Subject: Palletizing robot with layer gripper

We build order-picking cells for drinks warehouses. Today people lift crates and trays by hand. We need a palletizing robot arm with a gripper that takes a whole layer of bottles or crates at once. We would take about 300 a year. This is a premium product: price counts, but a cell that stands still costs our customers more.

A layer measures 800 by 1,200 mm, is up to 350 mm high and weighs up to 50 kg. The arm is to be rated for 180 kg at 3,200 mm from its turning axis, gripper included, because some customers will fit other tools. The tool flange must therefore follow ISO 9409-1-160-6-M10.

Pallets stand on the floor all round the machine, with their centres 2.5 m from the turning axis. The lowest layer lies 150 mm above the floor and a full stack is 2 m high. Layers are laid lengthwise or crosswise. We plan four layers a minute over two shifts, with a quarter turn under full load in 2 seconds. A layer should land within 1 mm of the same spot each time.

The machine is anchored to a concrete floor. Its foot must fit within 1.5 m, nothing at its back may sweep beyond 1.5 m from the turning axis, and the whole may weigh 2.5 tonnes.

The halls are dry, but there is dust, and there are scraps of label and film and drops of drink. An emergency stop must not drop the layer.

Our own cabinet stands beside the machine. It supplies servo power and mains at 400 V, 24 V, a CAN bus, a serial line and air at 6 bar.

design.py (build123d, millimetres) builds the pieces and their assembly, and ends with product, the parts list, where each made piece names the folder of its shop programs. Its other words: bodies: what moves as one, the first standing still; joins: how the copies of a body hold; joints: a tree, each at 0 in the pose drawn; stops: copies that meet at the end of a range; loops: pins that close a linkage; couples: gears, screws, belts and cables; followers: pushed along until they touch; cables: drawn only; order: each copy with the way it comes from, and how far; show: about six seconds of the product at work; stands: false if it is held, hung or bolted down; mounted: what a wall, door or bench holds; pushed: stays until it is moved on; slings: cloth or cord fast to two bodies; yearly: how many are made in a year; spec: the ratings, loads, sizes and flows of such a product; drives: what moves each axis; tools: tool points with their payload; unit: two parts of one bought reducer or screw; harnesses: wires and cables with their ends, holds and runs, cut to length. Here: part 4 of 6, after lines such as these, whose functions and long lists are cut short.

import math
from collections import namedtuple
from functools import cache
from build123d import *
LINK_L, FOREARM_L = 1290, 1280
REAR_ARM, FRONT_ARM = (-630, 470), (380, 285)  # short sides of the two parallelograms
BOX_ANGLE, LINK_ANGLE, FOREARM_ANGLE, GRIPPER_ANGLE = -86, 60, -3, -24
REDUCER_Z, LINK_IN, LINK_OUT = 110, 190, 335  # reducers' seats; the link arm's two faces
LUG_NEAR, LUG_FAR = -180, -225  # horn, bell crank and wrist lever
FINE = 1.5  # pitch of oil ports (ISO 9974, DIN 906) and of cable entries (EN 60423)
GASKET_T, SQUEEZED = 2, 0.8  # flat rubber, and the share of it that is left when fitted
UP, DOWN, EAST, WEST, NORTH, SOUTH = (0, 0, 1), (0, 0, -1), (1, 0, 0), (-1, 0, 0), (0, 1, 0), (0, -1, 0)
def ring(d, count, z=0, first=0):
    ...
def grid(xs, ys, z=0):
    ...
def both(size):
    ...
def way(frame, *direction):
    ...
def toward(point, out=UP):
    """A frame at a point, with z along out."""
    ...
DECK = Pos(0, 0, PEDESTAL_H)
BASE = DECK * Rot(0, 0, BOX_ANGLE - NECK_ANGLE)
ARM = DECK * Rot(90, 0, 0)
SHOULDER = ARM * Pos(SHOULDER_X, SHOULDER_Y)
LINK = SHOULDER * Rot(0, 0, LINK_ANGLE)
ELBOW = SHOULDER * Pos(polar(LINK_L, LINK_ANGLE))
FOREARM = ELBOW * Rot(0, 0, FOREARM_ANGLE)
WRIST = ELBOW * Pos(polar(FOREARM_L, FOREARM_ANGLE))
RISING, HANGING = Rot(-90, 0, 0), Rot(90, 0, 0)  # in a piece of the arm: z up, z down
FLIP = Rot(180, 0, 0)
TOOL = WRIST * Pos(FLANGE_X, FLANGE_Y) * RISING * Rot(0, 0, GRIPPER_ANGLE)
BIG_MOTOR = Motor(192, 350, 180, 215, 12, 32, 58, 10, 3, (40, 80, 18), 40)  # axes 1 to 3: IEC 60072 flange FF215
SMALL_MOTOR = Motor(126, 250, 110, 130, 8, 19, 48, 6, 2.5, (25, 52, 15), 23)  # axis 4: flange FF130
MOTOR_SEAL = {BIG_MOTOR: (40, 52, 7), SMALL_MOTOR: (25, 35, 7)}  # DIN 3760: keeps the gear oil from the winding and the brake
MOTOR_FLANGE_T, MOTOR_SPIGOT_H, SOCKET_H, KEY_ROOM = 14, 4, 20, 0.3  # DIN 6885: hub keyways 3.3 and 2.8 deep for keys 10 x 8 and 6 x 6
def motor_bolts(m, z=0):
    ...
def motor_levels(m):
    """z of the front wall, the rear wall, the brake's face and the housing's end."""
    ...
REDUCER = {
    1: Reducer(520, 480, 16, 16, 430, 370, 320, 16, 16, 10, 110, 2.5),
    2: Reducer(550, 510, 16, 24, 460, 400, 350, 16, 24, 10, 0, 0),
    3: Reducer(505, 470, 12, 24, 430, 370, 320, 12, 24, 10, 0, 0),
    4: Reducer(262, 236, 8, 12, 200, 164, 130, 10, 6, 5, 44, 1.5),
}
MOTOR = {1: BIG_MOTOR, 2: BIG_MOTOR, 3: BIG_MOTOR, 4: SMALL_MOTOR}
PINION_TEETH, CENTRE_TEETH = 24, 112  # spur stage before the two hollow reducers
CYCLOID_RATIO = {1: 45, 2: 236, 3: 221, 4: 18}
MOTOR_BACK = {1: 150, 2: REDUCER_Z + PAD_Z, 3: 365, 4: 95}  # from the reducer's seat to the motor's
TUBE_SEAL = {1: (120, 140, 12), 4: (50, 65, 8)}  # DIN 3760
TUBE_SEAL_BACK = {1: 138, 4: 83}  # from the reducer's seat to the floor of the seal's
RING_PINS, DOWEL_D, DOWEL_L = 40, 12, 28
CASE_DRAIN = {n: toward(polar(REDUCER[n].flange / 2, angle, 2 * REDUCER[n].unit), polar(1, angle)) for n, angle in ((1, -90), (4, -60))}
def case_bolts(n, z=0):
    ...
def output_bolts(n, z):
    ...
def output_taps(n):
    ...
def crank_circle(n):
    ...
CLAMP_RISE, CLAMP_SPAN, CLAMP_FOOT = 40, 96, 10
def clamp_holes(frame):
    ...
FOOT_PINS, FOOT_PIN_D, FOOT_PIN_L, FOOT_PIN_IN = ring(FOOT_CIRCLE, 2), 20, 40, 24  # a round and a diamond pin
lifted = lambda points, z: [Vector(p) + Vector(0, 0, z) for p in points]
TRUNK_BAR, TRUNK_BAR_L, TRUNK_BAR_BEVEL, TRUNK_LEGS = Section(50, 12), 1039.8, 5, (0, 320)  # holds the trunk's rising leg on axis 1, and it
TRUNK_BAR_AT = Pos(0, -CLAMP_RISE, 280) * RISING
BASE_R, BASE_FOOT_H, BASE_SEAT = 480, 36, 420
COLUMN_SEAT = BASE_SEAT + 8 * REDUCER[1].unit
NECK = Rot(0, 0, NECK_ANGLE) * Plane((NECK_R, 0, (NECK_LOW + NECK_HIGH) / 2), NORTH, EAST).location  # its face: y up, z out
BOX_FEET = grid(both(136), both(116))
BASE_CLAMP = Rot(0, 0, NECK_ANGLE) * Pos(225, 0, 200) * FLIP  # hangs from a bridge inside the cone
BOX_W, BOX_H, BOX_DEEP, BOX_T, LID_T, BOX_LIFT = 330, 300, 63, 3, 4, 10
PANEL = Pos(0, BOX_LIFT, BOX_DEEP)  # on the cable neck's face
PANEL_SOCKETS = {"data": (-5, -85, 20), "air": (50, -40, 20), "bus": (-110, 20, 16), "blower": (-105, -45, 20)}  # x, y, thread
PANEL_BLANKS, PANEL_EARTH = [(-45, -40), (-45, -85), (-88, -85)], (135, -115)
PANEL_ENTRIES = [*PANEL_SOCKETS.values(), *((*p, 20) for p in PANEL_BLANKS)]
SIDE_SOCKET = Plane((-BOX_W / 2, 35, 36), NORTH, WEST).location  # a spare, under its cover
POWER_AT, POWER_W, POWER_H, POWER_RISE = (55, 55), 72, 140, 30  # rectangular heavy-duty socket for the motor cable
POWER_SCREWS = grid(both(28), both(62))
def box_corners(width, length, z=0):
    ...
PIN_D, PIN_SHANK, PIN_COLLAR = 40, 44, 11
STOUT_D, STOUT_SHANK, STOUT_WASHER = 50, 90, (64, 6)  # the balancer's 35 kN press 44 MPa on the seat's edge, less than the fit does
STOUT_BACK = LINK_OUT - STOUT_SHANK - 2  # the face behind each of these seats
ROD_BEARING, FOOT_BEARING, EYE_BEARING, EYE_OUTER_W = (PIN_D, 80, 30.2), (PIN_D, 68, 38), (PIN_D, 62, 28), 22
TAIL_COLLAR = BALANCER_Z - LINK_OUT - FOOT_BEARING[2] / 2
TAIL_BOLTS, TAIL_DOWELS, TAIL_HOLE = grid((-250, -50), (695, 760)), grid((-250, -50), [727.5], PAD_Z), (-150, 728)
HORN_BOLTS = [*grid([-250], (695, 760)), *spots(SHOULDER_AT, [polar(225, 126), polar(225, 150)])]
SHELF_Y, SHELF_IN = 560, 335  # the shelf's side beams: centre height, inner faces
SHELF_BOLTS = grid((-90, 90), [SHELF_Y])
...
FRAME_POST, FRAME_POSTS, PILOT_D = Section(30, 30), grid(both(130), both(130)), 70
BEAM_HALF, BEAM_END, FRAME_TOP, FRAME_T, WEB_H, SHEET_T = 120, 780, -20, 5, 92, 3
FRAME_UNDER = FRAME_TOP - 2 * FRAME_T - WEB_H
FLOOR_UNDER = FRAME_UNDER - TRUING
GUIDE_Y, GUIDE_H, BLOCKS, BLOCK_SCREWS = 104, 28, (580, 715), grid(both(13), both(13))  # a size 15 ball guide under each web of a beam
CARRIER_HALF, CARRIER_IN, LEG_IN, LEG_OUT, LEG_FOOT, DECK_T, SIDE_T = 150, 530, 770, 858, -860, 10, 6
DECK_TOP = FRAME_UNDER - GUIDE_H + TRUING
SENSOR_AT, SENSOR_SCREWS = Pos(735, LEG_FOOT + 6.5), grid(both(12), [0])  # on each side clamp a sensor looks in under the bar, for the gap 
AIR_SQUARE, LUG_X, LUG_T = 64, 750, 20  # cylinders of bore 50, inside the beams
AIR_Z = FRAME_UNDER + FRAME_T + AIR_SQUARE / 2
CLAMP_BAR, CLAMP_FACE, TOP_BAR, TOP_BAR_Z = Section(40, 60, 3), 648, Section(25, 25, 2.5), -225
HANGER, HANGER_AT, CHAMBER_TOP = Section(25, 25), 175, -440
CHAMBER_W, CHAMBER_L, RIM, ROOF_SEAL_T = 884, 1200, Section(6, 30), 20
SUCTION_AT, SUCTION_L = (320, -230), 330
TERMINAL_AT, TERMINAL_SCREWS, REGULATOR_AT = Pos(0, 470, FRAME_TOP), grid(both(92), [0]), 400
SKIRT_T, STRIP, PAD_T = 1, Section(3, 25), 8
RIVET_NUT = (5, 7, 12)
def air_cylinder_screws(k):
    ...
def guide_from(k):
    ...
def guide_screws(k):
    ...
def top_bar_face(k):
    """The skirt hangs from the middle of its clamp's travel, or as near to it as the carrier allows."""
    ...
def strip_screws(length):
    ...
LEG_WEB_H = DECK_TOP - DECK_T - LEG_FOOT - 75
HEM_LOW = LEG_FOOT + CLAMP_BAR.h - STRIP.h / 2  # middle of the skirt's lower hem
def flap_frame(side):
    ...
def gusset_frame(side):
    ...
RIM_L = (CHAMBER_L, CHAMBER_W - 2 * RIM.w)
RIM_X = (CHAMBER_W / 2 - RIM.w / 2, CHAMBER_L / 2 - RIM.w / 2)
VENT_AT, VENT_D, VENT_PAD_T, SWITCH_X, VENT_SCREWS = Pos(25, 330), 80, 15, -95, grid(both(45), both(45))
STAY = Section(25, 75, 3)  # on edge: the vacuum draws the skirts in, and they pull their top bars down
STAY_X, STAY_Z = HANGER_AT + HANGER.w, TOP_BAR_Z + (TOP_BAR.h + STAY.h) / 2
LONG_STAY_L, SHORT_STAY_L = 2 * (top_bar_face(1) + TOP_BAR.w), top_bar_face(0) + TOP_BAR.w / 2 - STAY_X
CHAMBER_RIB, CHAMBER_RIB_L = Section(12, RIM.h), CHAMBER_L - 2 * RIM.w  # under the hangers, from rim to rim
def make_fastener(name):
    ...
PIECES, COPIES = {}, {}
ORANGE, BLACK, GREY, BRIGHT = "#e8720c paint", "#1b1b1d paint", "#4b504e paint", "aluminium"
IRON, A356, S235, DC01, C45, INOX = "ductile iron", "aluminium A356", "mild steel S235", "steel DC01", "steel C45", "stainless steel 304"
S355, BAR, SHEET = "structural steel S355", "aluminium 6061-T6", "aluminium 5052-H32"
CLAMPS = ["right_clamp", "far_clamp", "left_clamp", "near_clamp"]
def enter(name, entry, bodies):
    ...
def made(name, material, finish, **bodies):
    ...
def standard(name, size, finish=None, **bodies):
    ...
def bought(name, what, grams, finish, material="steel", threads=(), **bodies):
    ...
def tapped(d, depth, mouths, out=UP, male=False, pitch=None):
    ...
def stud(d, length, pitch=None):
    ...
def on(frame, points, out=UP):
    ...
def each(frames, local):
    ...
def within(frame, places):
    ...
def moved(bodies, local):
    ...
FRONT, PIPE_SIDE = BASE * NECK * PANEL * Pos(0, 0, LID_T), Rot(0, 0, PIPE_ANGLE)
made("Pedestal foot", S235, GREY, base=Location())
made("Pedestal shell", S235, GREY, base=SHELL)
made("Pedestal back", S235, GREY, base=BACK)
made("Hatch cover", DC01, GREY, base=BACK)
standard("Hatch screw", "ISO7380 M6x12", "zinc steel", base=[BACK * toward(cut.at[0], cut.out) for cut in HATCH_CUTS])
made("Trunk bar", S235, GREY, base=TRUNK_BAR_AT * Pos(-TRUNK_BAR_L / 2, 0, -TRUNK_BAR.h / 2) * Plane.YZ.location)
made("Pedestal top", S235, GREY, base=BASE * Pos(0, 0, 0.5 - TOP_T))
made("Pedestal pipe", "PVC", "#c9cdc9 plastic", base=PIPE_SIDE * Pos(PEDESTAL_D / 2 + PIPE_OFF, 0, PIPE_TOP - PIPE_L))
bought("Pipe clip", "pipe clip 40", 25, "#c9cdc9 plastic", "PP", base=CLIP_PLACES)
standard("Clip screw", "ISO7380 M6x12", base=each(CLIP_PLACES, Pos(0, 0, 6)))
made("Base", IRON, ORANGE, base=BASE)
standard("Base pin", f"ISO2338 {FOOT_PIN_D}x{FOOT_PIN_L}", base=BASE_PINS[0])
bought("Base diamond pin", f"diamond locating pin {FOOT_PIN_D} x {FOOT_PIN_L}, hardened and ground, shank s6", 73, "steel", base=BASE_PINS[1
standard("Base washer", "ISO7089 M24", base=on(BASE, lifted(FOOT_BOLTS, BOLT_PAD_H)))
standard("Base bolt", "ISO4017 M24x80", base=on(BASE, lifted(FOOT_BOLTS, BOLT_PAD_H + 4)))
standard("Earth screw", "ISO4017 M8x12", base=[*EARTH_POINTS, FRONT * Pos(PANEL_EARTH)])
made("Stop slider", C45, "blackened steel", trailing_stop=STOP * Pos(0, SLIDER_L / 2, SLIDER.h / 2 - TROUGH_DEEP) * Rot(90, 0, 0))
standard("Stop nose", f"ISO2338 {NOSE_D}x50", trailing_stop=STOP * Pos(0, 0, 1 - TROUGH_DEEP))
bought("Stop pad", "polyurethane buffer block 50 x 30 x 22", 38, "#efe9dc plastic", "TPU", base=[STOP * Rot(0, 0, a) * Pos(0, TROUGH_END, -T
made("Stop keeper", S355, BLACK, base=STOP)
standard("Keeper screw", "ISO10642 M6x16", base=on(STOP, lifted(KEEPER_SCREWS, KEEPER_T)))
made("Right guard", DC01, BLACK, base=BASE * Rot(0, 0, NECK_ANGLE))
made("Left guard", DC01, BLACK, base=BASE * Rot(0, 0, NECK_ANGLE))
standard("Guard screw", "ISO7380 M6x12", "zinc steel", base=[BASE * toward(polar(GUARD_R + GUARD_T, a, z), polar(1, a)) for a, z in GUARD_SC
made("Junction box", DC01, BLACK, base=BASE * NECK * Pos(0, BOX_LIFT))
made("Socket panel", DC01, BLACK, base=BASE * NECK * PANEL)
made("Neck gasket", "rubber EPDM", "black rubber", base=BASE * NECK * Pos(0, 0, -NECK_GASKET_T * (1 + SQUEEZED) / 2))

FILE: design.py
made("Panel gasket", "rubber EPDM", "black rubber", base=BASE * NECK * PANEL * Pos(0, 0, -GASKET_T))
CORNERS = {"base": on(BASE * NECK * Pos(0, BOX_LIFT), box_corners(BOX_W, BOX_H)), "column": on(ARM * CONVERTER_BOX, box_corners(CONVERTER_W, CONVERTER_H))}
made("Box corner", S235, BLACK, **CORNERS)
standard("Box screw", "ISO4762 M6x16", "zinc steel", base=on(BASE * NECK, lifted(BOX_FEET, BOX_T)), column=on(ARM * CONVERTER_BOX, lifted(CONVERTER_FEET, BOX_T)))
standard("Lid screw", "ISO7380 M6x16", "zinc steel", **moved(CORNERS, Pos(0, 0, BOX_DEEP + LID_T)))
for key, what in (("data", "M23 panel socket, 12 poles"), ("air", "bulkhead air coupling M20 x 1.5 and ball valve"), ("bus", "M12 panel socket, 5 poles, A-coded"), ("blower", "M23 power panel socket, 6 poles, 630 V")):
    bought(f"{key.title()} socket", f"{what}, with O-ring", 70, "nickel", "brass", stud(PANEL_SOCKETS[key][2], 15, FINE), base=FRONT * Pos(*PANEL_SOCKETS[key][:2]))
bought("Air handle", PIECES["Air socket"]["bought"], 5, "#e8720c plastic", "PA6", base=FRONT * Pos(*PANEL_SOCKETS["air"][:2]))
SPARE = BASE * NECK * Pos(0, BOX_LIFT) * SIDE_SOCKET
bought("Side socket", "empty heavy-duty housing M20 x 1.5 with O-ring and cover", 160, "#8d8a8c paint", "aluminium", stud(20, 12, FINE), base=SPARE)
bought("Side socket nut", "lock nut M20 x 1.5", 8, "nickel", "brass", tapped(20, 6, [(0, 0, 0)], DOWN, pitch=FINE), base=SPARE * Pos(0, 0, -BOX_T) * FLIP)
bought("Blanking plug", "blanking plug M20 x 1.5 with O-ring", 5, "grey plastic", "PA6", stud(20, 15, FINE), base=on(FRONT, PANEL_BLANKS))
for name, size in (("Socket nut", 20), ("Bus socket nut", 16)):
    bought(name, f"lock nut M{size} x 1.5", 8, "nickel", "brass", tapped(size, 6, [(0, 0, 0)], DOWN, pitch=FINE), base=on(FRONT, [(x, y, -LID_T) for x, y, d in PANEL_ENTRIES if d == size], DOWN))
bought("Motor socket", "heavy-duty bulkhead socket, 24 poles, 690 V 40 A", 450, "#b9b6b0 paint", "aluminium", base=FRONT * Pos(POWER_AT))
bought("Motor plug", "heavy-duty plug with side-entry hood and locking clip, 24 poles, 690 V 40 A", 900, "#b9b6b0 paint", "aluminium", base=FRONT * Pos(POWER_AT))
standard("Socket screw", "ISO4762 M4x8", base=on(FRONT * Pos(*POWER_AT, 4), POWER_SCREWS))

# The four drives: body and frame of the case's side, then of the output's side
DRIVES = {1: ("column", ARM, "base", BASE * Pos(0, 0, COLUMN_SEAT) * FLIP), 2: ("column", ARM, "link_arm", LINK * Pos(0, 0, REDUCER_Z)),
          3: ("forearm", FOREARM, "link_arm", LINK * Pos(LINK_L, 0, REDUCER_Z)), 4: ("wrist", WRIST, "gripper", TOOL * OUTPUT_TURN * Pos(0, 0, 65) * FLIP)}
REDUCER_GRAMS = {1: (40000, 46000, 9000, 2200, 6000, 8000), 2: (42000, 52000, 11000, 5000, 6500, 2400), 3: (33000, 40000, 9000, 4200, 6000, 3200), 4: (6000, 5500, 1100, 230, 600, 2000)}
MOTOR_GRAMS = {BIG_MOTOR: (7000, 1200, 9500, 6000, 2800, 300, 180), SMALL_MOTOR: (2200, 450, 2700, 1700, 800, 150, 65)}
for n, (held, frame, driven, output) in DRIVES.items():
    g, m, u, seat, motor, spin = REDUCER[n], MOTOR[n], REDUCER[n].unit, frame * REDUCER_AT[n], frame * MOTOR_AT[n], f"rotor_{n}"
    shaft, paint = motor * Rot(0, 0, 180 / PINION_TEETH), "blackened steel" if n == 3 else ORANGE if n == 2 else "steel"
    unit = f"{'hollow ' * bool(g.hollow)}cycloidal reducer {g.flange}, {CYCLOID_RATIO[n]}:1, with main bearings"
    case, carrier, lobes, crank, bearing, sun = REDUCER_GRAMS[n]
    bought(f"Reducer {n} case", unit, case, ORANGE, **{held: seat})
    bought(f"Reducer {n} main bearing", unit, bearing, "steel", **{held: [seat * Pos(0, 0, z * u) for z in (-6, 2)]})
    bought(f"Reducer {n} seal", unit, 3 * u * u, "black rubber", "rubber FKM", **{held: seat * Pos(0, 0, 5.5 * u)})
    bought(f"Reducer {n} carrier", unit, carrier, paint, threads=tapped(*output_taps(n)[1:4]), **{driven: output})
    bought(f"Reducer {n} disc", unit, lobes, "steel", **{driven: [output * Pos(0, 0, z * u) for z in (-2.6, -0.4)]})
    bought(f"Reducer {n} crankshaft", unit, crank, "steel", **{driven: on(output, ring(crank_circle(n), 3))})
    bought(f"Reducer {n} input gear", unit, sun, "steel", **{f"centre_gear_{n}" if g.hollow else spin: seat if g.hollow else shaft * Pos(0, 0, MOTOR_BACK[n])})
    standard(f"Reducer {n} case screw", f"ISO4762 M{g.bolt}x{ {16: 55, 12: 55, 8: 35}[g.bolt]}", ORANGE, **{held: on(seat, case_bolts(n, 3.5 * u))})
    unit = f"AC servomotor 400 V {'4.9 kW 27 Nm with 60 Nm' if m is BIG_MOTOR else '1.5 kW 6 Nm with'} 24 V brake, resolver and shaft seal"
    housing, cap, stator, rotor, brake, resolver, race = MOTOR_GRAMS[m]
    races = [motor * Pos(0, 0, z) for z in motor_levels(m)[::2]]
    bought(f"Motor {n} housing", unit, housing, BLACK, "aluminium", **{held: motor})
    bought(f"Motor {n} cap", unit, cap, BLACK, "aluminium", **{held: motor})
    bought(f"Motor {n} stator", unit, stator, "copper", **{held: motor})
    bought(f"Motor {n} brake", unit, brake, "zinc steel", **{held: motor})
    bought(f"Motor {n} resolver", unit, resolver, "brass", **{held: motor})
    bought(f"Motor {n} seal", unit, MOTOR_SEAL[m][0] // 3, "black rubber", "rubber FKM", **{held: motor * Pos(0, 0, MOTOR_SPIGOT_H) * FLIP})
    bought(f"Motor {n} outer ring", unit, race, "steel", **{held: races})
    bought(f"Motor {n} inner ring", unit, race, "steel", **{spin: races})
    bought(f"Motor {n} rotor", unit, rotor, "steel", **{spin: shaft})
    standard(f"Motor {n} screw", "ISO4762 M12x30" if m is BIG_MOTOR else "ISO4762 M8x25", **{held: on(motor, motor_bolts(m, -MOTOR_FLANGE_T), DOWN)})
    if g.hollow:
        made(f"Pinion {n}", "case-hardening steel 16MnCr5", "steel", **{spin: shaft * Pos(0, 0, 5)})
        bought(f"Tube seal {n}", "radial shaft seal DIN 3760 {} x {} x {}".format(*TUBE_SEAL[n]), u * u, "black rubber", "rubber NBR", **{held: seat * Pos(0, 0, -TUBE_SEAL_BACK[n])})
standard("Reducer 1 output screw", "ISO4762 M16x60", base=on(BASE, output_bolts(1, BASE_SEAT - 35), DOWN))
for n, length, washer in ((2, 65, 3), (3, 60, 2.5)):
    standard(f"Reducer {n} output washer", f"ISO7089 M{REDUCER[n].out_bolt}", ORANGE, link_arm=on(LINK, link_bolts(n, LINK_SEAT)))
    standard(f"Reducer {n} output screw", f"ISO4762 M{REDUCER[n].out_bolt}x{length}", ORANGE, link_arm=on(LINK, link_bolts(n, LINK_SEAT + washer)))
standard("Reducer 4 output screw", "ISO4762 M10x30", gripper=on(TOOL * OUTPUT_TURN, output_bolts(4, 11), DOWN))
standard("Link dowel", f"ISO2338 {DOWEL_D}x{DOWEL_L}", link_arm=on(LINK, lifted(LINK_DOWELS[::2], DOWEL_L / 2), DOWN))
bought("Link diamond pin", f"diamond locating pin {DOWEL_D} x {DOWEL_L}, hardened and ground, shank s6", 18, "steel",
       link_arm=[LINK * Plane(b, b - a, DOWN).location * Pos(0, 0, -DOWEL_L / 2) for a, b in zip(LINK_DOWELS[::2], LINK_DOWELS[1::2])])

# Links
made("Column", IRON, ORANGE, column=ARM)
made("Stop dog", S355, BLACK, column=ARM * DOG_AT)
standard("Dog dowel", "ISO2338 16x40", column=ARM * DOG_AT * toward(DOG_PIN, WEST) * Pos(0, 0, -20))
standard("Dog screw", "ISO4762 M16x40", column=on(ARM * DOG_AT, DOG_FACES[1].at, WEST))
made("Tail", IRON, ORANGE, column=ARM)
made("Horn", IRON, ORANGE, column=ARM)
standard("Tail screw", "ISO4762 M20x75", ORANGE, column=on(ARM, lifted(TAIL_BOLTS, TAIL_OUT - 14)))
TAIL_PINS = on(ARM, lifted(TAIL_DOWELS, -FOOT_PIN_L / 2))  # the same pair as under the base
standard("Tail dowel", PIECES["Base pin"]["bought"], column=TAIL_PINS[0])
enter("Tail diamond pin", dict(PIECES["Base diamond pin"]), {"column": TAIL_PINS[1]})
standard("Horn screw", "ISO4762 M20x75", ORANGE, column=on(ARM, lifted(HORN_BOLTS, LUG_FAR + 4), DOWN))
made("Link arm", A356, ORANGE, link_arm=LINK)
bought("Buffer", "polyurethane buffer 50 x 60 with M10 stud", 140, "#efe9dc plastic", "TPU", stud(10, 16), link_arm=within(LINK, BUFFERS), crank=within(ELBOW, CRANK_BUFFERS))
bought("Core cap", "flanged aluminium core plug 107", 90, ORANGE, "aluminium", link_arm=on(LINK, grid(CORE_HOLES, [0], LINK_LEVELS[0][0]), DOWN))
standard("Spare screw", "ISO4762 M12x16", ORANGE, link_arm=on(LINK, LINK_SPARES))
made("Forearm shell", "bakelite", "#19191b plastic", forearm=[FOREARM, FOREARM * FLIP])
made("Elbow hub", A356, BLACK, forearm=FOREARM)
PIECES["Elbow hub"]["threads"] = tapped(*HUB_JIG_CUTS[2][1:5])
made("Tip sleeve", BAR, BRIGHT, forearm=FOREARM * Pos(FOREARM_L, 0, -SLEEVE_HALF))
made("Forearm bush", BAR, BRIGHT, forearm=on(FOREARM, lifted(BUSHES, -BUSH_HALF)))
made("Motor adapter", C45, "blackened steel", forearm=FOREARM * MOTOR_AT[3])
standard("Adapter screw", "ISO4762 M10x30", forearm=on(FOREARM * MOTOR_AT[3], lifted(ADAPTER_BOLTS, 17), DOWN))
made("Bell crank", A356, ORANGE, crank=ELBOW)
made("Crank ring", S235, "blackened steel", crank=ELBOW * Pos(0, 0, LUG_FAR - CRANK_RING_T))
standard("Crank screw", "ISO4762 M6x20", crank=on(ELBOW, lifted(CRANK_RING_BOLTS, LUG_FAR - CRANK_RING_T), DOWN))
bought("Crank inner ring", "sealed crossed roller bearing 160 x 220 x 25", 1400, "steel", forearm=ELBOW * Pos(0, 0, LUG_FAR))
bought("Crank outer ring", "sealed crossed roller bearing 160 x 220 x 25", 1750, "steel", crank=ELBOW * Pos(0, 0, LUG_FAR))
made("Rear rod", A356, ORANGE, rear_rod=SHOULDER * Pos(REAR_ARM) * Rot(0, 0, LINK_ANGLE))
made("Front rod", A356, ORANGE, front_rod=ELBOW * Pos(FRONT_ARM) * Rot(0, 0, FOREARM_ANGLE))
made("Wrist housing", A356, ORANGE, wrist=WRIST)
AXLES = [WRIST * side * Pos(0, 0, SLEEVE_HALF - WRIST_BEARING[2]) for side in (Location(), FLIP)]
made("Wrist axle", "alloy steel 42CrMo4", ORANGE, wrist=AXLES)
made("Axle shim", INOX, "stainless steel", wrist=[WRIST * side * Pos(0, 0, AXLE_FACE) for side in (Location(), FLIP)])
standard("Axle screw", "ISO4762 M8x22", ORANGE, wrist=[at for axle in AXLES for at in on(axle, lifted(AXLE_BOLTS, AXLE_L))])
bought("Wrist inner ring", "tapered roller bearing 32010, 50 x 80 x 20, with sealing disc", 220, "steel", wrist=AXLES)
bought("Wrist outer ring", "tapered roller bearing 32010, 50 x 80 x 20, with sealing disc", 160, "steel", forearm=AXLES)
made("Tool flange", C45, "blackened steel", gripper=TOOL)

# Pivots: z = 0 on the face that each pin's collar bears on
LUGS = [frame * Pos(*arm, LUG_NEAR) for frame, arm in ((SHOULDER, REAR_ARM), (ELBOW, REAR_ARM), (ELBOW, FRONT_ARM), (WRIST, FRONT_ARM))]
ROD_PINS, ROD_EYES = {"column": LUGS[:1], "crank": LUGS[1:3], "wrist": LUGS[3:]}, {"rear_rod": LUGS[:2], "front_rod": LUGS[2:]}
TAIL_PIN, LINK_PIN = ARM * Pos(*BALANCER_PIVOT, LINK_OUT), LINK * Pos(*BALANCER_EYE, LINK_OUT)
EYE_PINS = {"column": [TAIL_PIN], "link_arm": [LINK_PIN]}
JOURNAL, LUG_BACK = Pos(0, 0, PIN_COLLAR), Pos(0, 0, LUG_FAR - LUG_NEAR) * FLIP
PIN_TIP, EYE_TIP = (JOURNAL * Pos(0, 0, bearing[2]) for bearing in (ROD_BEARING, EYE_BEARING))
FOOT_JOURNAL = TAIL_PIN * Pos(0, 0, TAIL_COLLAR)
EYE_TIPS, EYE_BACKS = {"column": [FOOT_JOURNAL * Pos(0, 0, FOOT_BEARING[2])], "link_arm": [LINK_PIN * EYE_TIP]}, moved(EYE_PINS, Pos(0, 0, STOUT_BACK - LINK_OUT) * FLIP)
made("Pivot pin", "alloy steel 42CrMo4", "blackened steel", **moved(ROD_PINS, Pos(0, 0, -PIN_SHANK)))
made("Tail pin", "alloy steel 42CrMo4", "blackened steel", column=TAIL_PIN * Pos(0, 0, -STOUT_SHANK))
made("Balancer pin", "alloy steel 42CrMo4", "blackened steel", link_arm=LINK_PIN * Pos(0, 0, -STOUT_SHANK))
made("Back washer", C45, "blackened steel", **EYE_BACKS)
standard("Back screw", "ISO4762 M12x30", **moved(EYE_BACKS, Pos(0, 0, STOUT_WASHER[1])))
PIN_ENDS = {body: each(ROD_PINS.get(body, []), PIN_TIP) + each(ROD_PINS.get(body, []), LUG_BACK) + EYE_TIPS.get(body, []) for body in ROD_PINS | EYE_PINS}
made("Pin washer", C45, "blackened steel", **PIN_ENDS)
standard("Pin screw", "ISO4762 M12x25", **moved(PIN_ENDS, Pos(0, 0, 5)))
bought("Rod inner ring", "sealed double-row angular ball bearing 3208, 40 x 80 x 30.2", 280, "steel", **moved(ROD_PINS, JOURNAL))
bought("Rod outer ring", "sealed double-row angular ball bearing 3208, 40 x 80 x 30.2", 290, "steel", **moved(ROD_EYES, JOURNAL))
made("Rod cap", BAR, ORANGE, **moved(ROD_EYES, PIN_TIP))

# Balancer
BORE, EYE = BALANCER * ALONG, BALANCER * Pos(STRETCH.length, 0)
HEAD, ROD_END = BORE * Pos(0, 0, HEAD_FROM), EYE * ALONG * Pos(0, 0, -EYE_NECK - PISTON_ROD_L)
bought("Eye inner ring", "sealed PTFE-lined spherical plain bearing GE 40 UK-2RS, 40 x 62 x 28", 170, "steel", link_arm=LINK_PIN * JOURNAL)
bought("Eye outer ring", "sealed PTFE-lined spherical plain bearing GE 40 UK-2RS, 40 x 62 x 28", 160, "steel", piston=LINK_PIN * JOURNAL)
bought("Foot inner ring", "sealed double-row cylindrical roller bearing NNF 5008, 40 x 68 x 38", 260, "steel", column=FOOT_JOURNAL)
bought("Foot outer ring", "sealed double-row cylindrical roller bearing NNF 5008, 40 x 68 x 38", 290, "steel", cylinder=FOOT_JOURNAL)
made("Foot ring", S235, BLACK, cylinder=BALANCER * Pos(0, 0, FOOT_FACE))
standard("Foot screw", "ISO7380 M5x12", cylinder=on(BALANCER, lifted(FOOT_SCREWS, FOOT_FACE + FOOT_RING_T)))
made("Cylinder foot", "cast steel", BLACK, cylinder=BALANCER)
made("Cylinder tube", S355, BLACK, cylinder=BORE * Pos(0, 0, CYLINDER_FROM))
made("Cylinder flange", S355, BLACK, cylinder=HEAD * Pos(0, 0, -CYLINDER_FLANGE_T))
made("Cylinder head", S355, BLACK, cylinder=HEAD)
standard("Head screw", "ISO4762 M12x80", cylinder=on(HEAD, lifted(HEAD_BOLTS, HEAD_T)))
bought("Head seal", "flange seal 68 x 76 x 2.8", 4, "black rubber", "rubber NBR", cylinder=HEAD)
bought("Rod seal", "hydraulic rod seal 36 x 46 x 10, 400 bar", 8, "blue rubber", "rubber NBR", cylinder=HEAD * Pos(0, 0, 28))
bought("Rod bush", "PTFE-lined wrapped bush 36 x 40 x 15", 27, "bronze", cylinder=HEAD * Pos(0, 0, 38))
bought("Rod wiper", "metal-cased rod wiper 36 x 44 x 4", 7, "blue rubber", "rubber NBR", cylinder=HEAD * Pos(0, 0, HEAD_T) * FLIP)
bought("Accumulator", "bladder accumulator 0.95 l, 300 bar, M20 x 1.5 with sealing ring, nitrogen valve and burst disc", 5200, BLACK, threads=stud(20, 14, FINE), cylinder=on(HEAD, ACCUMULATORS, DOWN))
bought("Filling valve", "filling and bleeding coupling M16 x 1.5, 400 bar, with sealing ring and cap", 90, "zinc steel", threads=stud(16, 12, FINE), cylinder=HEAD * HEAD_PORTS[0])
bought("Pressure gauge", "pressure gauge 40, 0 to 250 bar, M16 x 1.5 with sealing ring", 130, "stainless steel", threads=stud(16, 12, FINE), cylinder=HEAD * HEAD_PORTS[1])
made("Accumulator guard", S355, BLACK, cylinder=HEAD * Pos(0, HEAD_TOP))
standard("Strap screw", "ISO7380 M6x16", cylinder=on(HEAD * Pos(0, HEAD_TOP + STRAP_T), STRAP_SCREWS, NORTH))
made("Piston rod", C45, "chrome", piston=ROD_END)
made("Piston", IRON, "steel", piston=ROD_END * Pos(0, 0, -40))
bought("Piston seal", "hydraulic piston seal 55 x 63 x 12, 400 bar", 12, "blue rubber", "rubber NBR", piston=ROD_END * Pos(0, 0, -26))
bought("Guide ring", "piston guide band 6 x 1.5, cut for bore 63", 5, "bronze", "PTFE", piston=[ROD_END * Pos(0, 0, z - 40) for _, z, _ in PISTON_GROOVES[::2]])
PIECES["Guide ring"]["flexible"] = True
bought("Screw seal", "bonded seal M16, 16.7 x 24 x 1.5, steel and NBR", 3, "zinc steel", piston=ROD_END * Pos(0, 0, -40) * FLIP)
standard("Piston screw", "ISO4762 M16x65", piston=ROD_END * Pos(0, 0, -40 - SCREW_SEAL[2]) * FLIP)
made("Rod eye", S355, BLACK, piston=EYE * Pos(0, 0, -EYE_T / 2))
standard("Eye stud", "ROD M16x48", piston=ROD_END * Pos(0, 0, PISTON_ROD_L + 22))

# Oil ports and mastering
bought("Oil plug", "taper plug DIN 906 M16 x 1.5, coated with sealant", 18, "zinc steel", threads=stud(16, 12, FINE), column=within(ARM, OIL_PORTS), forearm=within(FOREARM, HUB_PORTS[1:] + HUB_FILLERS),
       wrist=WRIST * WRIST_PORT)
bought("Drain plug", "magnetic taper plug DIN 906 M8 x 1", 3, "zinc steel", threads=stud(8, 6, 1), wrist=WRIST * REDUCER_AT[4] * CASE_DRAIN[4], column=ARM * REDUCER_AT[1] * CASE_DRAIN[1])
for n, at in CASE_DRAIN.items():
    PIECES[f"Reducer {n} case"]["threads"] = tapped(8, 10, [at.position], way(at, UP), pitch=1)
bought("Gauge cartridge", "mastering gauge cartridge M8 with sprung pin and cap", 20, "zinc steel", threads=stud(8, 12), column=ARM * COLUMN_GAUGE, link_arm=LINK * LINK_GAUGE, crank=ELBOW * CRANK_GAUGE,
       wrist=WRIST * WRIST_GAUGE)
made("Gauge bracket", S235, "blackened steel", wrist=WRIST * Pos(0, 0, WRIST_GAUGE.position.Z))
standard("Gauge screw", "ISO10642 M6x25", wrist=on(WRIST, lifted(GAUGE_SCREWS, -GAUGE_BRACKET_T), DOWN))

# What carries hose and cables
RAIL_FRAME = FOREARM * RAIL_AT
POST_TOP = RAIL_FRAME * Pos(RAIL_POST_AT - RAIL.w / 2, RAIL.w / 2 + RAIL_POST_L - 20)
SADDLES = [FOREARM * Rot(0, 0, STALK_ANGLE - 90) * Pos(0, HUB_CAST_R + STALK_L) * RISING, POST_TOP * Plane((0, 0, 0), NORTH, WEST).location]
BANDS = [DECK * MAST_ARM_AT * Pos(0, 0, MAST_ARM_L) * Rot(0, 0, 115), *within(LINK, LINK_BANDS)]
CONDUIT_CLAMPS = {"column": within(DECK, SHELF_CLAMPS), "link_arm": within(LINK, LINK_CLAMPS), "forearm": [FOREARM * FOREARM_CLAMPS[0]], "wrist": [WRIST * WRIST_CLAMP]}
CONDUIT_GUIDE = {"forearm": [FOREARM * FOREARM_CLAMPS[1]]}
TRUNK_CLAMPS = {"base": [BASE * BASE_CLAMP], "column": [ARM * TRUNK_CLAMP]}
LOOP_CLAMPS = {"base": [TRUNK_BAR_AT * Pos(x, 0) * Rot(0, 0, 90) for x in TRUNK_LEGS]}
made("Rear bracket", SHEET, BLACK, forearm=FOREARM * Pos(0, 0, BUSH_HALF))
made("Front bracket", SHEET, BLACK, forearm=FOREARM * Pos(0, 0, BUSH_HALF))
standard("Bracket screw", "ISO4762 M8x25", "zinc steel", forearm=on(FOREARM, lifted(BUSHES, BUSH_HALF + BRACKET_T)))
made("Hose rail", BAR, BLACK, forearm=RAIL_FRAME * ALONG)
made("Rail spacer", BAR, BLACK, forearm=[RAIL_FRAME * Pos(x, 0, RAIL.w / 2) for x in RAIL_FEET])
made("Rail post", BAR, BLACK, forearm=RAIL_FRAME * Pos(RAIL_POST_AT, RAIL.w / 2) * RISING)
made("Saddle stalk", BAR, BLACK, forearm=FOREARM * HUB_PORTS[0])
standard("Stalk stud", "ROD M12x120", forearm=SADDLES[0] * Pos(0, 0, 15))
bought("Hose saddle", "hinged hose saddle 130", 450, "black plastic", "PA6", tapped(12, 18, [(0, 0, 0)], DOWN), forearm=SADDLES)
standard("Saddle screw", "ISO4762 M12x20", forearm=SADDLES[1] * Pos(0, 0, -RAIL.wall) * FLIP)
bought("Hose band", "pipe clamp 133 with M10 stud", 260, "blackened steel", threads=stud(10, 16), column=BANDS[0], link_arm=BANDS[1:])
bought("Conduit clamp", "hinged conduit clamp 54", 110, "black plastic", "PA6", **CONDUIT_CLAMPS)
bought("Conduit guide", "hinged sliding guide 60 for conduit", 120, "black plastic", "PA6", **CONDUIT_GUIDE)
bought("Trunk clamp", "hinged cable clamp 41", 80, "black plastic", "PA6", **TRUNK_CLAMPS)
bought("Loop clamp", "hinged cable clamp 41", 80, "black plastic", "PA6", **LOOP_CLAMPS)
for name, clamps in (("Conduit clamp screw", CONDUIT_CLAMPS), ("Conduit guide screw", CONDUIT_GUIDE), ("Trunk clamp screw", TRUNK_CLAMPS), ("Loop clamp screw", LOOP_CLAMPS)):
    standard(name, "ISO4762 M8x20", **{body: [s for at in frames for s in on(at, clamp_holes(Pos(0, 0, CLAMP_FOOT)))] for body, frames in clamps.items()})
FOREARM_CLIPS = [FOREARM * Pos(p.X, p.Y, -BUSH_HALF) * Rot(180, 0, 0) for p in BUSHES[1::-1]]  # they keep motor 3's cables outside the swing of the bell crank
bought("Cable clip", "rubber-lined P-clip 22", 20, "zinc steel", forearm=FOREARM_CLIPS)
standard("Cable clip screw", "ISO7380 M8x16", forearm=[at * Pos(0, 0, 2) for at in FOREARM_CLIPS])
made("Wrist cover", SHEET, BLACK, wrist=WRIST * Pos(0, 0, -WRIST_GAP))
standard("Wrist cover screw", "ISO7380 M6x10", wrist=on(WRIST, lifted(WRIST_COVER_SCREWS, WRIST_COVER_T - WRIST_GAP)))
made("Gland shelf", INOX, "stainless steel", wrist=WRIST)

standard("Gland shelf screw", "ISO7380 M6x16", wrist=on(WRIST, lifted(SHELF_SCREWS, GLAND_SHELF_T)))
CONVERTER = ARM * CONVERTER_BOX
BOX_GLANDS, SHELF_GLANDS = on(CONVERTER, CONVERTER_BOX_CUTS[0].at, EAST), on(WRIST, [cut.at[0] for cut in GLAND_SHELF_CUTS], NORTH)
bought("Cable gland", "cable gland M12 x 1.5 for 3 to 7 mm, with O-ring", 16, "nickel", "brass", stud(12, 10, FINE), column=BOX_GLANDS, wrist=SHELF_GLANDS[0])
standard("Gland nut", "ISO4035 M12x1.5", column=each(BOX_GLANDS, Pos(0, 0, -BOX_T) * FLIP))
bought("Hose gland", "cable gland M16 x 1.5 for 5 to 10 mm", 24, "nickel", "brass", stud(16, 10, FINE), wrist=SHELF_GLANDS[1])
bought("Spare coupling", "air coupling M12 x 1.5 with cap", 30, "nickel", "brass", stud(12, 15, FINE), wrist=SHELF_GLANDS[2])
UNION = WRIST * UNION_AT
bought("Union stator", "rotary union for air, 8 mm, with slip ring of five ways for CAN and 24 V 2 A, hose and lead on its rotor", 420, "#1b1b1d paint", "aluminium", wrist=UNION)
bought("Union rotor", PIECES["Union stator"]["bought"], 230, BRIGHT, "aluminium", gripper=UNION)
standard("Union screw", "ISO4762 M6x16", wrist=UNION * Pos(*UNION_SCREW, 4))
made("Converter box", DC01, BLACK, column=CONVERTER)
made("Converter lid", DC01, BLACK, column=CONVERTER * Pos(0, 0, BOX_DEEP))
made("Converter gasket", "rubber EPDM", "black rubber", column=CONVERTER * Pos(0, 0, BOX_DEEP - GASKET_T))
made("Converter board", "FR4", "green", column=CONVERTER * Pos(BOARD_X, 0, BOARD_Z))
standard("Board standoff", f"STANDOFF M3x{BOARD_Z}", column=on(CONVERTER * Pos(BOARD_X, 0), BOARD_HOLES))
standard("Board screw", "ISO7045 M3x6", column=on(CONVERTER * Pos(BOARD_X, 0, BOARD_Z + BOARD_T), BOARD_HOLES))

# Shelf and vacuum unit
LYING = Plane.YZ.location  # a length of stock along x, its y up
TANK = DECK * VESSEL
VESSEL_TOP = TANK * Pos(0, 0, 3 + VESSEL_H)
LID = VESSEL_TOP * Pos(0, 0, 8 + GASKET_T * SQUEEZED)
POST_RISE = SHELF_FLOOR + VESSEL_POST_L - VESSEL.position.Z
COVER = DECK * Pos(COVER_FROM, -SHELF_IN - TUBE.w / 2, SHELF_TOP) * LYING
made("Near beam", S235, BLACK, column=DECK * Pos(SHELF_REAR, -SHELF_IN - TUBE.w / 2, SHELF_Y) * LYING)
made("Far beam", S235, BLACK, column=DECK * Pos(SHELF_REAR, SHELF_IN + TUBE.w / 2, SHELF_Y) * LYING * Rot(0, 0, 180))
made("Cross beam", S235, BLACK, column=[DECK * Pos(x, -SHELF_IN, SHELF_Y) * RISING for x in CROSS_BEAMS])
made("Shelf floor", S235, BLACK, column=DECK * Pos(FLOOR_X, 0, SHELF_FLOOR - FLOOR_T))
made("Mast", S235, BLACK, column=DECK * Pos(CROSS_BEAMS[1], MAST_Y, SHELF_TOP))
made("Mast arm", S235, BLACK, column=DECK * MAST_ARM_AT)
made("Clamp pad", S235, BLACK, column=each(CONDUIT_CLAMPS["column"], Pos(0, 0, -PAD_THICK)))
made("Vessel post", S235, BLACK, column=TANK * Pos(VESSEL_W / 2 + VESSEL_LUG.w + VESSEL_POST.w / 2, 0, POST_RISE - VESSEL_POST_L))
made("Post tie", S235, BLACK, column=DECK * Pos(CROSS_BEAMS[1], MAST_Y, SHELF_FLOOR + VESSEL_POST_L))
standard("Shelf screw", "ISO4762 M16x30", column=[at for side in (1, -1) for at in on(ARM, lifted(SHELF_BOLTS, side * (SHELF_IN + TUBE.wall)), (0, 0, side))])
made("Cable cover", INOX, "stainless steel", column=COVER)
standard("Cover screw", "ISO7380 M4x8", column=on(COVER, [(0, COVER_T, z) for z in COVER_SCREWS], NORTH))
bought("Blower", "double-flow side-channel blower 400 V 4 kW, 700 m3/h, 0.15 bar, with silencers", 57000, "#a9adb0 paint", "aluminium", tapped(8, 14, BLOWER_FEET, DOWN), column=DECK * BLOWER)
bought("Rubber mount", "rubber mount 40 x 18, M8 male and female", 55, "black rubber", "rubber NR",
       tapped(8, 9, [(0, 0, 0)], DOWN) + tapped(8, 12, [(0, 0, MOUNT_H)], DOWN, True), column=on(DECK * BLOWER, lifted(BLOWER_FEET, -MOUNT_H)))
standard("Mount screw", "ISO4762 M8x12", column=on(DECK * BLOWER, lifted(BLOWER_FEET, -MOUNT_H - FLOOR_T), DOWN))
bought("Inlet sleeve", "hump hose 120 x 120 with a worm-drive clip at each end", 380, "grey rubber", "rubber EPDM", column=TANK * Pos(0, 0, -SPIGOT_L - SLEEVE_GAP - SLEEVE_GRIP))
made("Vessel floor", INOX, "stainless steel", column=TANK)
made("Vessel half", INOX, "stainless steel", column=[TANK * Rot(0, 0, a) * Pos(0, -VESSEL_W / 2, 3) for a in (90, -90)])
made("Vessel rim", INOX, "stainless steel", column=VESSEL_TOP)
made("Vessel lug", INOX, "stainless steel", column=TANK * Pos(VESSEL_W / 2 + VESSEL_LUG.w / 2, 0, POST_RISE - VESSEL_LUG_L))
standard("Vessel screw", "ISO4762 M8x12", column=on(TANK, [(VESSEL_W / 2 + VESSEL_LUG.w + VESSEL_POST.wall, 0, POST_RISE - z) for z in (30, 270)], EAST))
bought("Filter cartridge", "pleated air filter cartridge 176 x 370 with radial seal", 900, "white", "paper", column=TANK * Pos(0, 0, 3))
made("Vessel gasket", "rubber EPDM", "black rubber", column=LID * Pos(0, 0, -GASKET_T))
made("Vessel lid", INOX, "stainless steel", column=LID)
made("Vessel spigot", INOX, "stainless steel", column=[LID * Pos(0, 0, 8), TANK * Pos(0, 0, -SPIGOT_L)])
standard("Vessel lid screw", "ISO4762 M8x20", column=on(LID, lifted(VESSEL_SCREWS, 8)))
CUFFS = [LID * Pos(0, 0, 8 + SPIGOT_L - 50), TOOL * Pos(*SUCTION_AT, CHAMBER_TOP + SUCTION_L - 50) * Rot(0, 0, 200)]
bought("Hose cuff", "swivelling hose cuff 120 with worm-drive clip", 220, "stainless steel", column=CUFFS[0], gripper=CUFFS[1])

# Gripper
BEAMS = within(TOOL, ARMS)
ACROSS = Rot(90, 0, 0)  # a length of stock across an arm, or a plate that stands along it; its y up
CHAMBER_UNDER = CHAMBER_TOP - SHEET_T - RIM.h
REGULATOR = BEAMS[3] * Pos(REGULATOR_AT, BEAM_HALF - 5, FRAME_UNDER + FRAME_T) * Rot(0, 0, 180) * ACROSS


def carried(*places, arms=range(4)):
    return {CLAMPS[k]: within(BEAMS[k], places) for k in arms}


made("Gripper adapter", BAR, BRIGHT, gripper=TOOL * Pos(0, 0, FRAME_TOP))
made("Tool pilot", BAR, BRIGHT, gripper=TOOL * Pos(0, 0, FRAME_TOP - FRAME_T))
made("Frame post", BAR, BRIGHT, gripper=on(TOOL, lifted(FRAME_POSTS, FRAME_UNDER + FRAME_T)))
standard("Post washer", "ISO7089 M10", gripper=on(TOOL, lifted(FRAME_POSTS, FLOOR_UNDER), DOWN))
standard("Post screw", "ISO4762 M10x120", gripper=on(TOOL, lifted(FRAME_POSTS, FLOOR_UNDER - 2), DOWN))
standard("Tool dowel", "ISO2338 10x20", gripper=TOOL * Pos(TOOL_DOWEL) * Pos(0, 0, -10))
standard("Tool washer", "ISO7089 M10", gripper=on(TOOL, lifted(TOOL_BOLTS, FRAME_TOP - FRAME_T), DOWN))
standard("Tool screw", "ISO4762 M10x40", gripper=on(TOOL, lifted(TOOL_BOLTS, FRAME_TOP - FRAME_T - 2), DOWN))
made("Frame top", SHEET, BRIGHT, gripper=TOOL * Pos(0, 0, FRAME_TOP - FRAME_T))
made("Frame floor", SHEET, BRIGHT, gripper=TOOL * Pos(0, 0, FRAME_UNDER))
made("Frame web", SHEET, BRIGHT, gripper=[beam * Pos(0, y, FRAME_UNDER + FRAME_T) * ACROSS for beam in BEAMS for y in (BEAM_HALF - 5, SHEET_T + 5 - BEAM_HALF)])
standard("Guide screw", "ISO4762 M5x12", gripper=[at for k, beam in enumerate(BEAMS) for at in on(beam, grid(guide_screws(k), both(GUIDE_Y), FRAME_UNDER + FRAME_T))])
standard("Block screw", "ISO4762 M4x14", **carried(*(at for p in grid(BLOCKS, both(GUIDE_Y), DECK_TOP - DECK_T) for at in on(Pos(p), BLOCK_SCREWS, DOWN))))
standard("Cylinder screw", "ISO4762 M8x16", gripper=[at for k, beam in enumerate(BEAMS) for at in on(beam, lifted(air_cylinder_screws(k), FLOOR_UNDER), DOWN)])
made("Carrier deck", SHEET, BRIGHT, **carried(Pos(0, 0, DECK_TOP - DECK_T)))
made("Carrier side", SHEET, BRIGHT, **carried(*(Pos(0, y) * ACROSS for y in (CARRIER_HALF, SIDE_T - CARRIER_HALF))))
made("Carrier web", SHEET, BRIGHT, **carried(*(Pos(x, 0, DECK_TOP - DECK_T - LEG_WEB_H) * LYING for x in (LEG_IN + 4, LEG_OUT - 4 - SHEET_T))))
made("Carrier lug", SHEET, BRIGHT, **carried(Pos(LUG_X, 0, DECK_TOP) * LYING))
SENSOR_SIDES = {0: -1, 2: 1}
SENSORS = {CLAMPS[k]: [BEAMS[k] * Pos(0, side * CARRIER_HALF) * ACROSS * SENSOR_AT * Rot(0, 90 + 90 * side, 0)] for k, side in SENSOR_SIDES.items()}
bought("Gap sensor", "photoelectric sensor 24 V with lead", 40, "#e2c21c plastic", "ABS", tapped(4, 9, SENSOR_SCREWS, DOWN), **SENSORS)
standard("Sensor screw", "ISO7380 M4x14", **{body: on(at, lifted(SENSOR_SCREWS, -SIDE_T), DOWN) for body, (at,) in SENSORS.items()})
standard("Lug screw", "ISO4762 M12x35", **carried(Pos(LUG_X + LUG_T, 0, AIR_Z) * LYING))
for k, kind in enumerate(("Side", "End")):
    pair, half, wide, face = (k, k + 2), BAR_L[k] / 2, TOP_BAR_L[k] / 2, top_bar_face(k)
    unit = f"linear ball guide 15, {BEAM_END - guide_from(k)} long, tapped from below, with two blocks"
    bought(f"{kind} guide rail", unit, round(1.45 * (BEAM_END - guide_from(k))), "steel", threads=tapped(5, 8, grid(guide_screws(k), [0])),
           gripper=[beam * Pos(0, y, FRAME_UNDER) for beam in BEAMS[k::2] for y in both(GUIDE_Y)])
    bought(f"{kind} guide block", unit, 180, "steel", threads=tapped(4, 6, lifted(BLOCK_SCREWS, -GUIDE_H), DOWN), **carried(*(Pos(p) for p in grid(BLOCKS, both(GUIDE_Y), FRAME_UNDER)), arms=pair))
    unit = f"cushioned air cylinder, bore 50, stroke {STROKE[k]}, side-tapped M8, female rod M12, with position switches"
    bought(f"{kind} cylinder", unit, 900 + 3 * STROKE[k], BRIGHT, "aluminium", tapped(8, 14, lifted(air_cylinder_screws(k), AIR_Z - AIR_SQUARE / 2), DOWN), gripper=BEAMS[k::2])
    bought(f"{kind} piston", unit, 350 + 2 * STROKE[k], "chrome", threads=tapped(12, 20, [(LUG_X, 0, AIR_Z)], EAST), **carried(Location(), arms=pair))
    made(f"{kind} clamp bar", BAR, BRIGHT, **carried(Pos(CLAMP_FACE + CLAMP_BAR.w / 2, half, LEG_FOOT + CLAMP_BAR.h / 2) * ACROSS, arms=pair))
    made(f"{kind} pad", "rubber NR", "black rubber", **carried(Pos(CLAMP_FACE - PAD_T, 0, LEG_FOOT + 16) * LYING, arms=pair))
    made(f"{kind} top bar", BAR, BRIGHT, gripper=each(BEAMS[k::2], Pos(face + TOP_BAR.w / 2, wide, TOP_BAR_Z) * ACROSS))
    made(f"{kind} skirt", "fabric", "#d3222e fabric", gripper=BEAMS[k::2])
    top_strips = each(BEAMS[k::2], Pos(face - SKIRT_T - STRIP.w / 2, wide, TOP_BAR_Z) * ACROSS)
    if wide > half:
        made(f"{kind} top strip", BAR, BRIGHT, gripper=top_strips)
    made(f"{kind} strip", BAR, BRIGHT, gripper=[] if wide > half else top_strips, **carried(Pos(CLAMP_FACE - SKIRT_T - STRIP.w / 2, half, HEM_LOW) * ACROSS, arms=pair))
    hem = lambda x, reach, z: [toward((x - SKIRT_T - STRIP.w, y - reach, z), WEST) for y in strip_screws(2 * reach)]
    heads = {"gripper": [at for beam in BEAMS[k::2] for at in within(beam, hem(face, wide, TOP_BAR_Z))], **carried(*hem(CLAMP_FACE, half, HEM_LOW), arms=pair)}
    standard(f"{kind} strip screw", "ISO7380 M5x16", **heads)
    bought(f"{kind} rivet nut", "blind rivet nut M5, flush head", 2, "zinc steel", threads=tapped(5, RIVET_NUT[2], [(0, 0, 0)], DOWN), **moved(heads, Pos(0, 0, -STRIP.w - SKIRT_T) * FLIP))
    made(f"{kind} rim", BAR, BRIGHT, gripper=each(BEAMS[k::2], Pos(RIM_X[k], RIM_L[k] / 2, CHAMBER_UNDER + RIM.h / 2) * ACROSS))
    made(f"{kind} seal", "foam", "black foam", gripper=each(BEAMS[k::2], Pos(RIM_X[k] + RIM.w / 2, 0, CHAMBER_UNDER + RIM.h / 2) * LYING))  # closed-cell
made("Skirt flap", "fabric", "#d3222e fabric", gripper=[beam * flap_frame(side) for beam in BEAMS[::2] for side in (1, -1)])
made("Corner gusset", "fabric", "#241c1c fabric", gripper=[beam * gusset_frame(side) for beam in BEAMS[::2] for side in (1, -1)])
made("Long stay", BAR, BRIGHT, gripper=[TOOL * Pos(x, LONG_STAY_L / 2, STAY_Z) * ACROSS for x in both(STAY_X)])
made("Short stay", BAR, BRIGHT, gripper=[beam * Pos(STAY_X + STAY.w / 2, y, STAY_Z) * LYING for beam in BEAMS[::2] for y in both(400)])
made("Hanger", BAR, BRIGHT, gripper=on(TOOL, grid(both(HANGER_AT), both(HANGER_AT), CHAMBER_TOP)))
standard("Hanger screw", "ISO4762 M10x25", gripper=on(TOOL, grid(both(HANGER_AT), both(HANGER_AT), FRAME_UNDER + FRAME_T)))
made("Chamber roof", SHEET, BRIGHT, gripper=TOOL * Pos(0, 0, CHAMBER_TOP - SHEET_T))
made("Chamber rib", BAR, BRIGHT, gripper=[TOOL * Pos(x, CHAMBER_RIB_L / 2, CHAMBER_UNDER + RIM.h / 2) * ACROSS for x in both(HANGER_AT)])
made("Suction pipe", BAR, BLACK, gripper=TOOL * Pos(*SUCTION_AT, CHAMBER_TOP))
bought("Valve terminal", "fieldbus valve terminal 24 V, four bistable 5/2 valves, one 3/2 valve, sixteen inputs", 1500, "#b9bdc2 paint", "aluminium", gripper=TOOL * TERMINAL_AT)
standard("Terminal screw", "ISO4762 M6x20", gripper=on(TOOL * TERMINAL_AT, lifted(TERMINAL_SCREWS, 8)))
standard("Terminal nut", "ISO7040 M6", gripper=on(TOOL * TERMINAL_AT, lifted(TERMINAL_SCREWS, -FRAME_T), DOWN))
bought("Regulator", "air filter regulator G1/4, 6 bar", 450, "#d8d8d2 paint", "aluminium", tapped(6, 12, grid([0], (26, 66)), DOWN), gripper=REGULATOR)
standard("Regulator screw", "ISO4762 M6x12", gripper=on(REGULATOR, grid([0], (26, 66), -SHEET_T), DOWN))
VENT = TOOL * VENT_AT * Pos(0, 0, CHAMBER_TOP + VENT_PAD_T)
made("Vent pad", SHEET, BRIGHT, gripper=VENT * Pos(0, 0, -VENT_PAD_T))
bought("Vent valve", "air-piloted vacuum vent valve DN 80 with flange seal, spring-shut, relieving at 20 mbar", 1100, BRIGHT, "aluminium", gripper=VENT)
standard("Vent screw", "ISO4762 M6x16", gripper=on(VENT, lifted(VENT_SCREWS, 8)))
bought("Vacuum switch", "vacuum switch 24 V, -100 to 0 mbar, M10 x 1 with sealing ring", 90, "stainless steel", threads=stud(10, 10, 1), gripper=VENT * Pos(SWITCH_X, 0))


def placed(name, shape):
    return [at * shape for _, at in COPIES[name]]


def fasteners(name):
    return placed(name, make_fastener(PIECES[name]["bought"]))


def copies(name, body=None):
    """Names of a piece's copies, or of those on one body; a copy's own name stands for itself."""
    return [f"{name}-{k}" for k, (owner, _) in enumerate(COPIES[name], 1) if body in (None, owner)] if name in COPIES else [name]


def place_of(copy):
    name, _, k = copy.rpartition("-")
    return COPIES[name][int(k) - 1][1]


# ---------------------------------------------------------------- Joins
# Screws and studs are class 8.8, on the balancer, the tail, the dog and reducer 4 class 10.9, and are set with threadlocker.
# The flanges of reducers, motors and motor adapter close their gear rooms on a film of anaerobic sealant
def joined(how, first, second, pairs=None):
    """Joins copy to copy: by the given pairs of numbers, or with the copies of both shared out evenly."""
    a, b = copies(first), copies(second)
    count = max(len(a), len(b))
    return [[a[i - 1], b[j - 1], how] for i, j in pairs or [(k * len(a) // count + 1, k * len(b) // count + 1) for k in range(count)]]

WELDS = [  # MAG on steel, TIG on stainless steel and aluminium
    ("Pedestal shell", "Pedestal foot"), ("Pedestal shell", "Pedestal top"), ("Pedestal back", "Pedestal foot"), ("Pedestal back", "Pedestal top"), ("Pedestal shell", "Pedestal back"),
    ("Trunk bar", "Pedestal shell"), ("Trunk bar", "Pedestal back"),
    ("Box corner", "Junction box", [(k, 1) for k in range(1, 5)]), ("Box corner", "Converter box", [(k, 1) for k in range(5, 9)]),
    ("Cylinder tube", "Cylinder foot"), ("Cylinder flange", "Cylinder tube"),
    ("Rail post", "Hose rail"), ("Rail spacer", "Hose rail"), ("Rail spacer-1", "Rear bracket"), ("Rail spacer-2", "Front bracket"),
    ("Cross beam", "Near beam"), ("Cross beam", "Far beam"), ("Shelf floor", "Near beam"), ("Shelf floor", "Far beam"), ("Shelf floor", "Cross beam"),
    ("Mast", "Cross beam-2"), ("Mast arm", "Mast"), ("Vessel post", "Shelf floor"), ("Post tie", "Vessel post"), ("Post tie", "Mast"),
    ("Clamp pad-1", "Far beam"), ("Clamp pad", "Near beam", [(2, 1), (3, 1)]),
    ("Vessel half", "Vessel floor"), ("Vessel half", "Vessel rim"), ("Vessel half-1", "Vessel half-2"), ("Vessel lug", "Vessel half-1"), ("Vessel spigot-1", "Vessel lid"), ("Vessel spigot-2", "Vessel floor"),
    ("Frame web", "Frame floor"), ("Frame web", "Frame top"), ("Frame post", "Frame floor"), ("Frame web", "Frame post", list(enumerate((4, 3, 2, 4, 1, 2, 3, 1), 1))),
    ("Carrier side", "Carrier deck"), ("Carrier web", "Carrier deck"), ("Carrier lug", "Carrier deck"),
    ("Carrier web", "Carrier side", [(k + i, k + j) for k in range(0, 8, 2) for i in (1, 2) for j in (1, 2)]),
    ("Side clamp bar", "Carrier side", [(1, 1), (1, 2), (2, 5), (2, 6)]), ("End clamp bar", "Carrier side", [(1, 3), (1, 4), (2, 7), (2, 8)]),
    ("Side rim", "Chamber roof"), ("End rim", "Chamber roof"), ("Chamber rib", "Chamber roof"), ("Chamber rib", "End rim", [(1, 1), (1, 2), (2, 1), (2, 2)]),
    ("Suction pipe", "Chamber roof"), ("Hanger", "Chamber roof"), ("Vent pad", "Chamber roof"),
    ("Hanger", "Long stay"), ("Short stay", "Side top bar"), ("Short stay", "Long stay", [(1, 2), (2, 2), (3, 1), (4, 1)]), ("End top bar", "Long stay", [(1, 1), (1, 2), (2, 1), (2, 2)]),
]
BONDS = [("Forearm shell-1", "Forearm shell-2"), ("Forearm shell", "Elbow hub"), ("Forearm shell", "Tip sleeve"), ("Forearm bush", "Forearm shell-1"), ("Forearm bush", "Forearm shell-2"),
         ("Core cap", "Link arm"), ("Side pad", "Side clamp bar"), ("End pad", "End clamp bar"), ("Side seal", "Side rim"), ("End seal", "End rim"), ("Stop pad", "Base")]
PRESSED = [("Base pin", "Pedestal top"), ("Base diamond pin", "Pedestal top"), ("Link dowel", "Link arm"), ("Link diamond pin", "Link arm"), ("Tool dowel", "Gripper adapter"),
           ("Pinion 1", "Motor 1 rotor"), ("Pinion 4", "Motor 4 rotor"), ("Tube seal 1", "Column"), ("Tube seal 4", "Wrist housing"),
           *zip(copies("Pivot pin"), ("Horn", "Bell crank", "Bell crank", "Wrist housing")), ("Tail pin", "Tail"), ("Balancer pin", "Link arm"), ("Tail dowel", "Column"),
           ("Tail diamond pin", "Column"), ("Dog dowel", "Column"),
           *zip(copies("Rod cap"), ("Rear rod", "Rear rod", "Front rod", "Front rod")), ("Foot outer ring", "Cylinder foot"), ("Eye outer ring", "Rod eye"),
           ("Air handle", "Air socket"), ("Stop nose", "Stop slider"), ("Tool pilot", "Gripper adapter"), ("Filter cartridge", "Vessel floor"), ("Union rotor", "Reducer 4 carrier"), ("Rod wiper", "Cylinder head"),
           ("Wrist outer ring", "Tip sleeve"), ("Crank outer ring", "Bell crank"), ("Rod bush", "Cylinder head"), ("Rod seal", "Cylinder head"), ("Board standoff", "Converter box")]
CLAMPED = [("Pipe clip", "Pedestal pipe"), ("Hose cuff-1", "Vessel spigot-1"), ("Hose cuff-2", "Suction pipe"), ("Motor plug", "Motor socket"),
           ("Inlet sleeve", "Blower"), ("Inlet sleeve", "Vessel spigot-2")]
CRIMPED = [(f"{kind} rivet nut", f"{kind} {bar} bar", [(first + n, n // 4 + 1) for n in range(8)]) for kind in ("Side", "End") for bar, first in (("top", 1), ("clamp", 9))]
SEWN = [("Skirt flap", "Side skirt"), ("Corner gusset", "Skirt flap"), ("Corner gusset", "End skirt", [(1, 1), (2, 2), (3, 2), (4, 1)])]  # airtight coated cloth, the seams taped
JOINS = [join for how, pairs in (("weld", WELDS), ("glue", BONDS), ("press", PRESSED), ("crimp", CRIMPED), ("clamp", CLAMPED), ("sew", SEWN)) for pair in pairs for join in joined(how, *pair)]


# ---------------------------------------------------------------- Order of assembly
def put(names, come=None, travel=300):
    """One step for all copies of these pieces, or for a group."""
    listed = [copy for name in ([names] if isinstance(names, str) else names) for copy in copies(name)]
    return [{"put": listed, **({"from": Vector(come), "travel": travel} if come else {})}]


def fit(*names, come=UP, travel=90, body=None, singly=False):
    """Each copy comes along a direction of its own frame; those that come the same way share a step."""
    steps = {}
    for name in names:
        for copy in copies(name, body):
            steps.setdefault((copy if singly else name, tuple(round(v, 6) for v in way(place_of(copy), come))), []).append(copy)
    return [step for (_, along), listed in steps.items() for step in put(listed, along, travel)]


def group(name, *steps):
    return [{"group": name, "steps": sum(steps, [])}]


def reducer(n):
    return [f"Reducer {n} {part}" for part in ("case", "main bearing", "seal", "carrier", "disc", "crankshaft", "input gear")]


def motor_steps(n):
    parts = [f"Motor {n} {part}" for part in ("housing", "cap", "stator", "brake", "resolver", "seal", "outer ring", "inner ring", "rotor")]
    back = way(place_of(f"Motor {n} housing-1"), DOWN)
    if not REDUCER[n].hollow:
        return put(parts, back, 120) + fit(f"Motor {n} screw", travel=40)
    return group(f"motor {n}", put(parts), fit(f"Pinion {n}")) + put(f"@motor {n}", back, 500) + fit(f"Motor {n} screw", travel=40)


def rod_steps(rod, inner, outer):
    bearings = [put([f"Rod inner ring-{i}", f"Rod outer ring-{j}"], SOUTH, 70) for i, j in zip(inner, outer)]
    return group(rod, put(rod), *bearings) + put(f"@{rod}", SOUTH, 42)


def pin_ends(*frames):
    """Washer and screw on the pins' ends at these frames."""
    numbers = [k for k, (_, at) in enumerate(COPIES["Pin washer"], 1) if any((at.position - f.position).length < 1 for f in frames)]
    return fit(*(f"Pin washer-{k}" for k in numbers), *(f"Pin screw-{k}" for k in numbers), travel=35)


def carrier_steps(k):
    out, across, kind, n = way(BEAMS[k], EAST), way(BEAMS[k], NORTH), ("Side", "End")[k % 2], k // 2 + 1
    body = CLAMPS[k].replace("_", " ")
    return (put([*copies(f"{kind} guide rail")[2 * n - 2:2 * n], *copies(f"{kind} guide block", body)], DOWN, 60)
            + put([f"{kind} cylinder-{n}", f"{kind} piston-{n}"], out, 700)
            + group(body, put(f"Carrier deck-{k + 1}"), put(f"Carrier lug-{k + 1}", UP), put(copies("Carrier web", body), DOWN), put(f"Carrier side-{2 * k + 1}", across),
                    put(f"Carrier side-{2 * k + 2}", -across), put(f"{kind} clamp bar-{n}", -out))
            + fit(*copies("Cylinder screw")[2 * k:2 * k + 2]) + put(f"@{body}", out, 400))
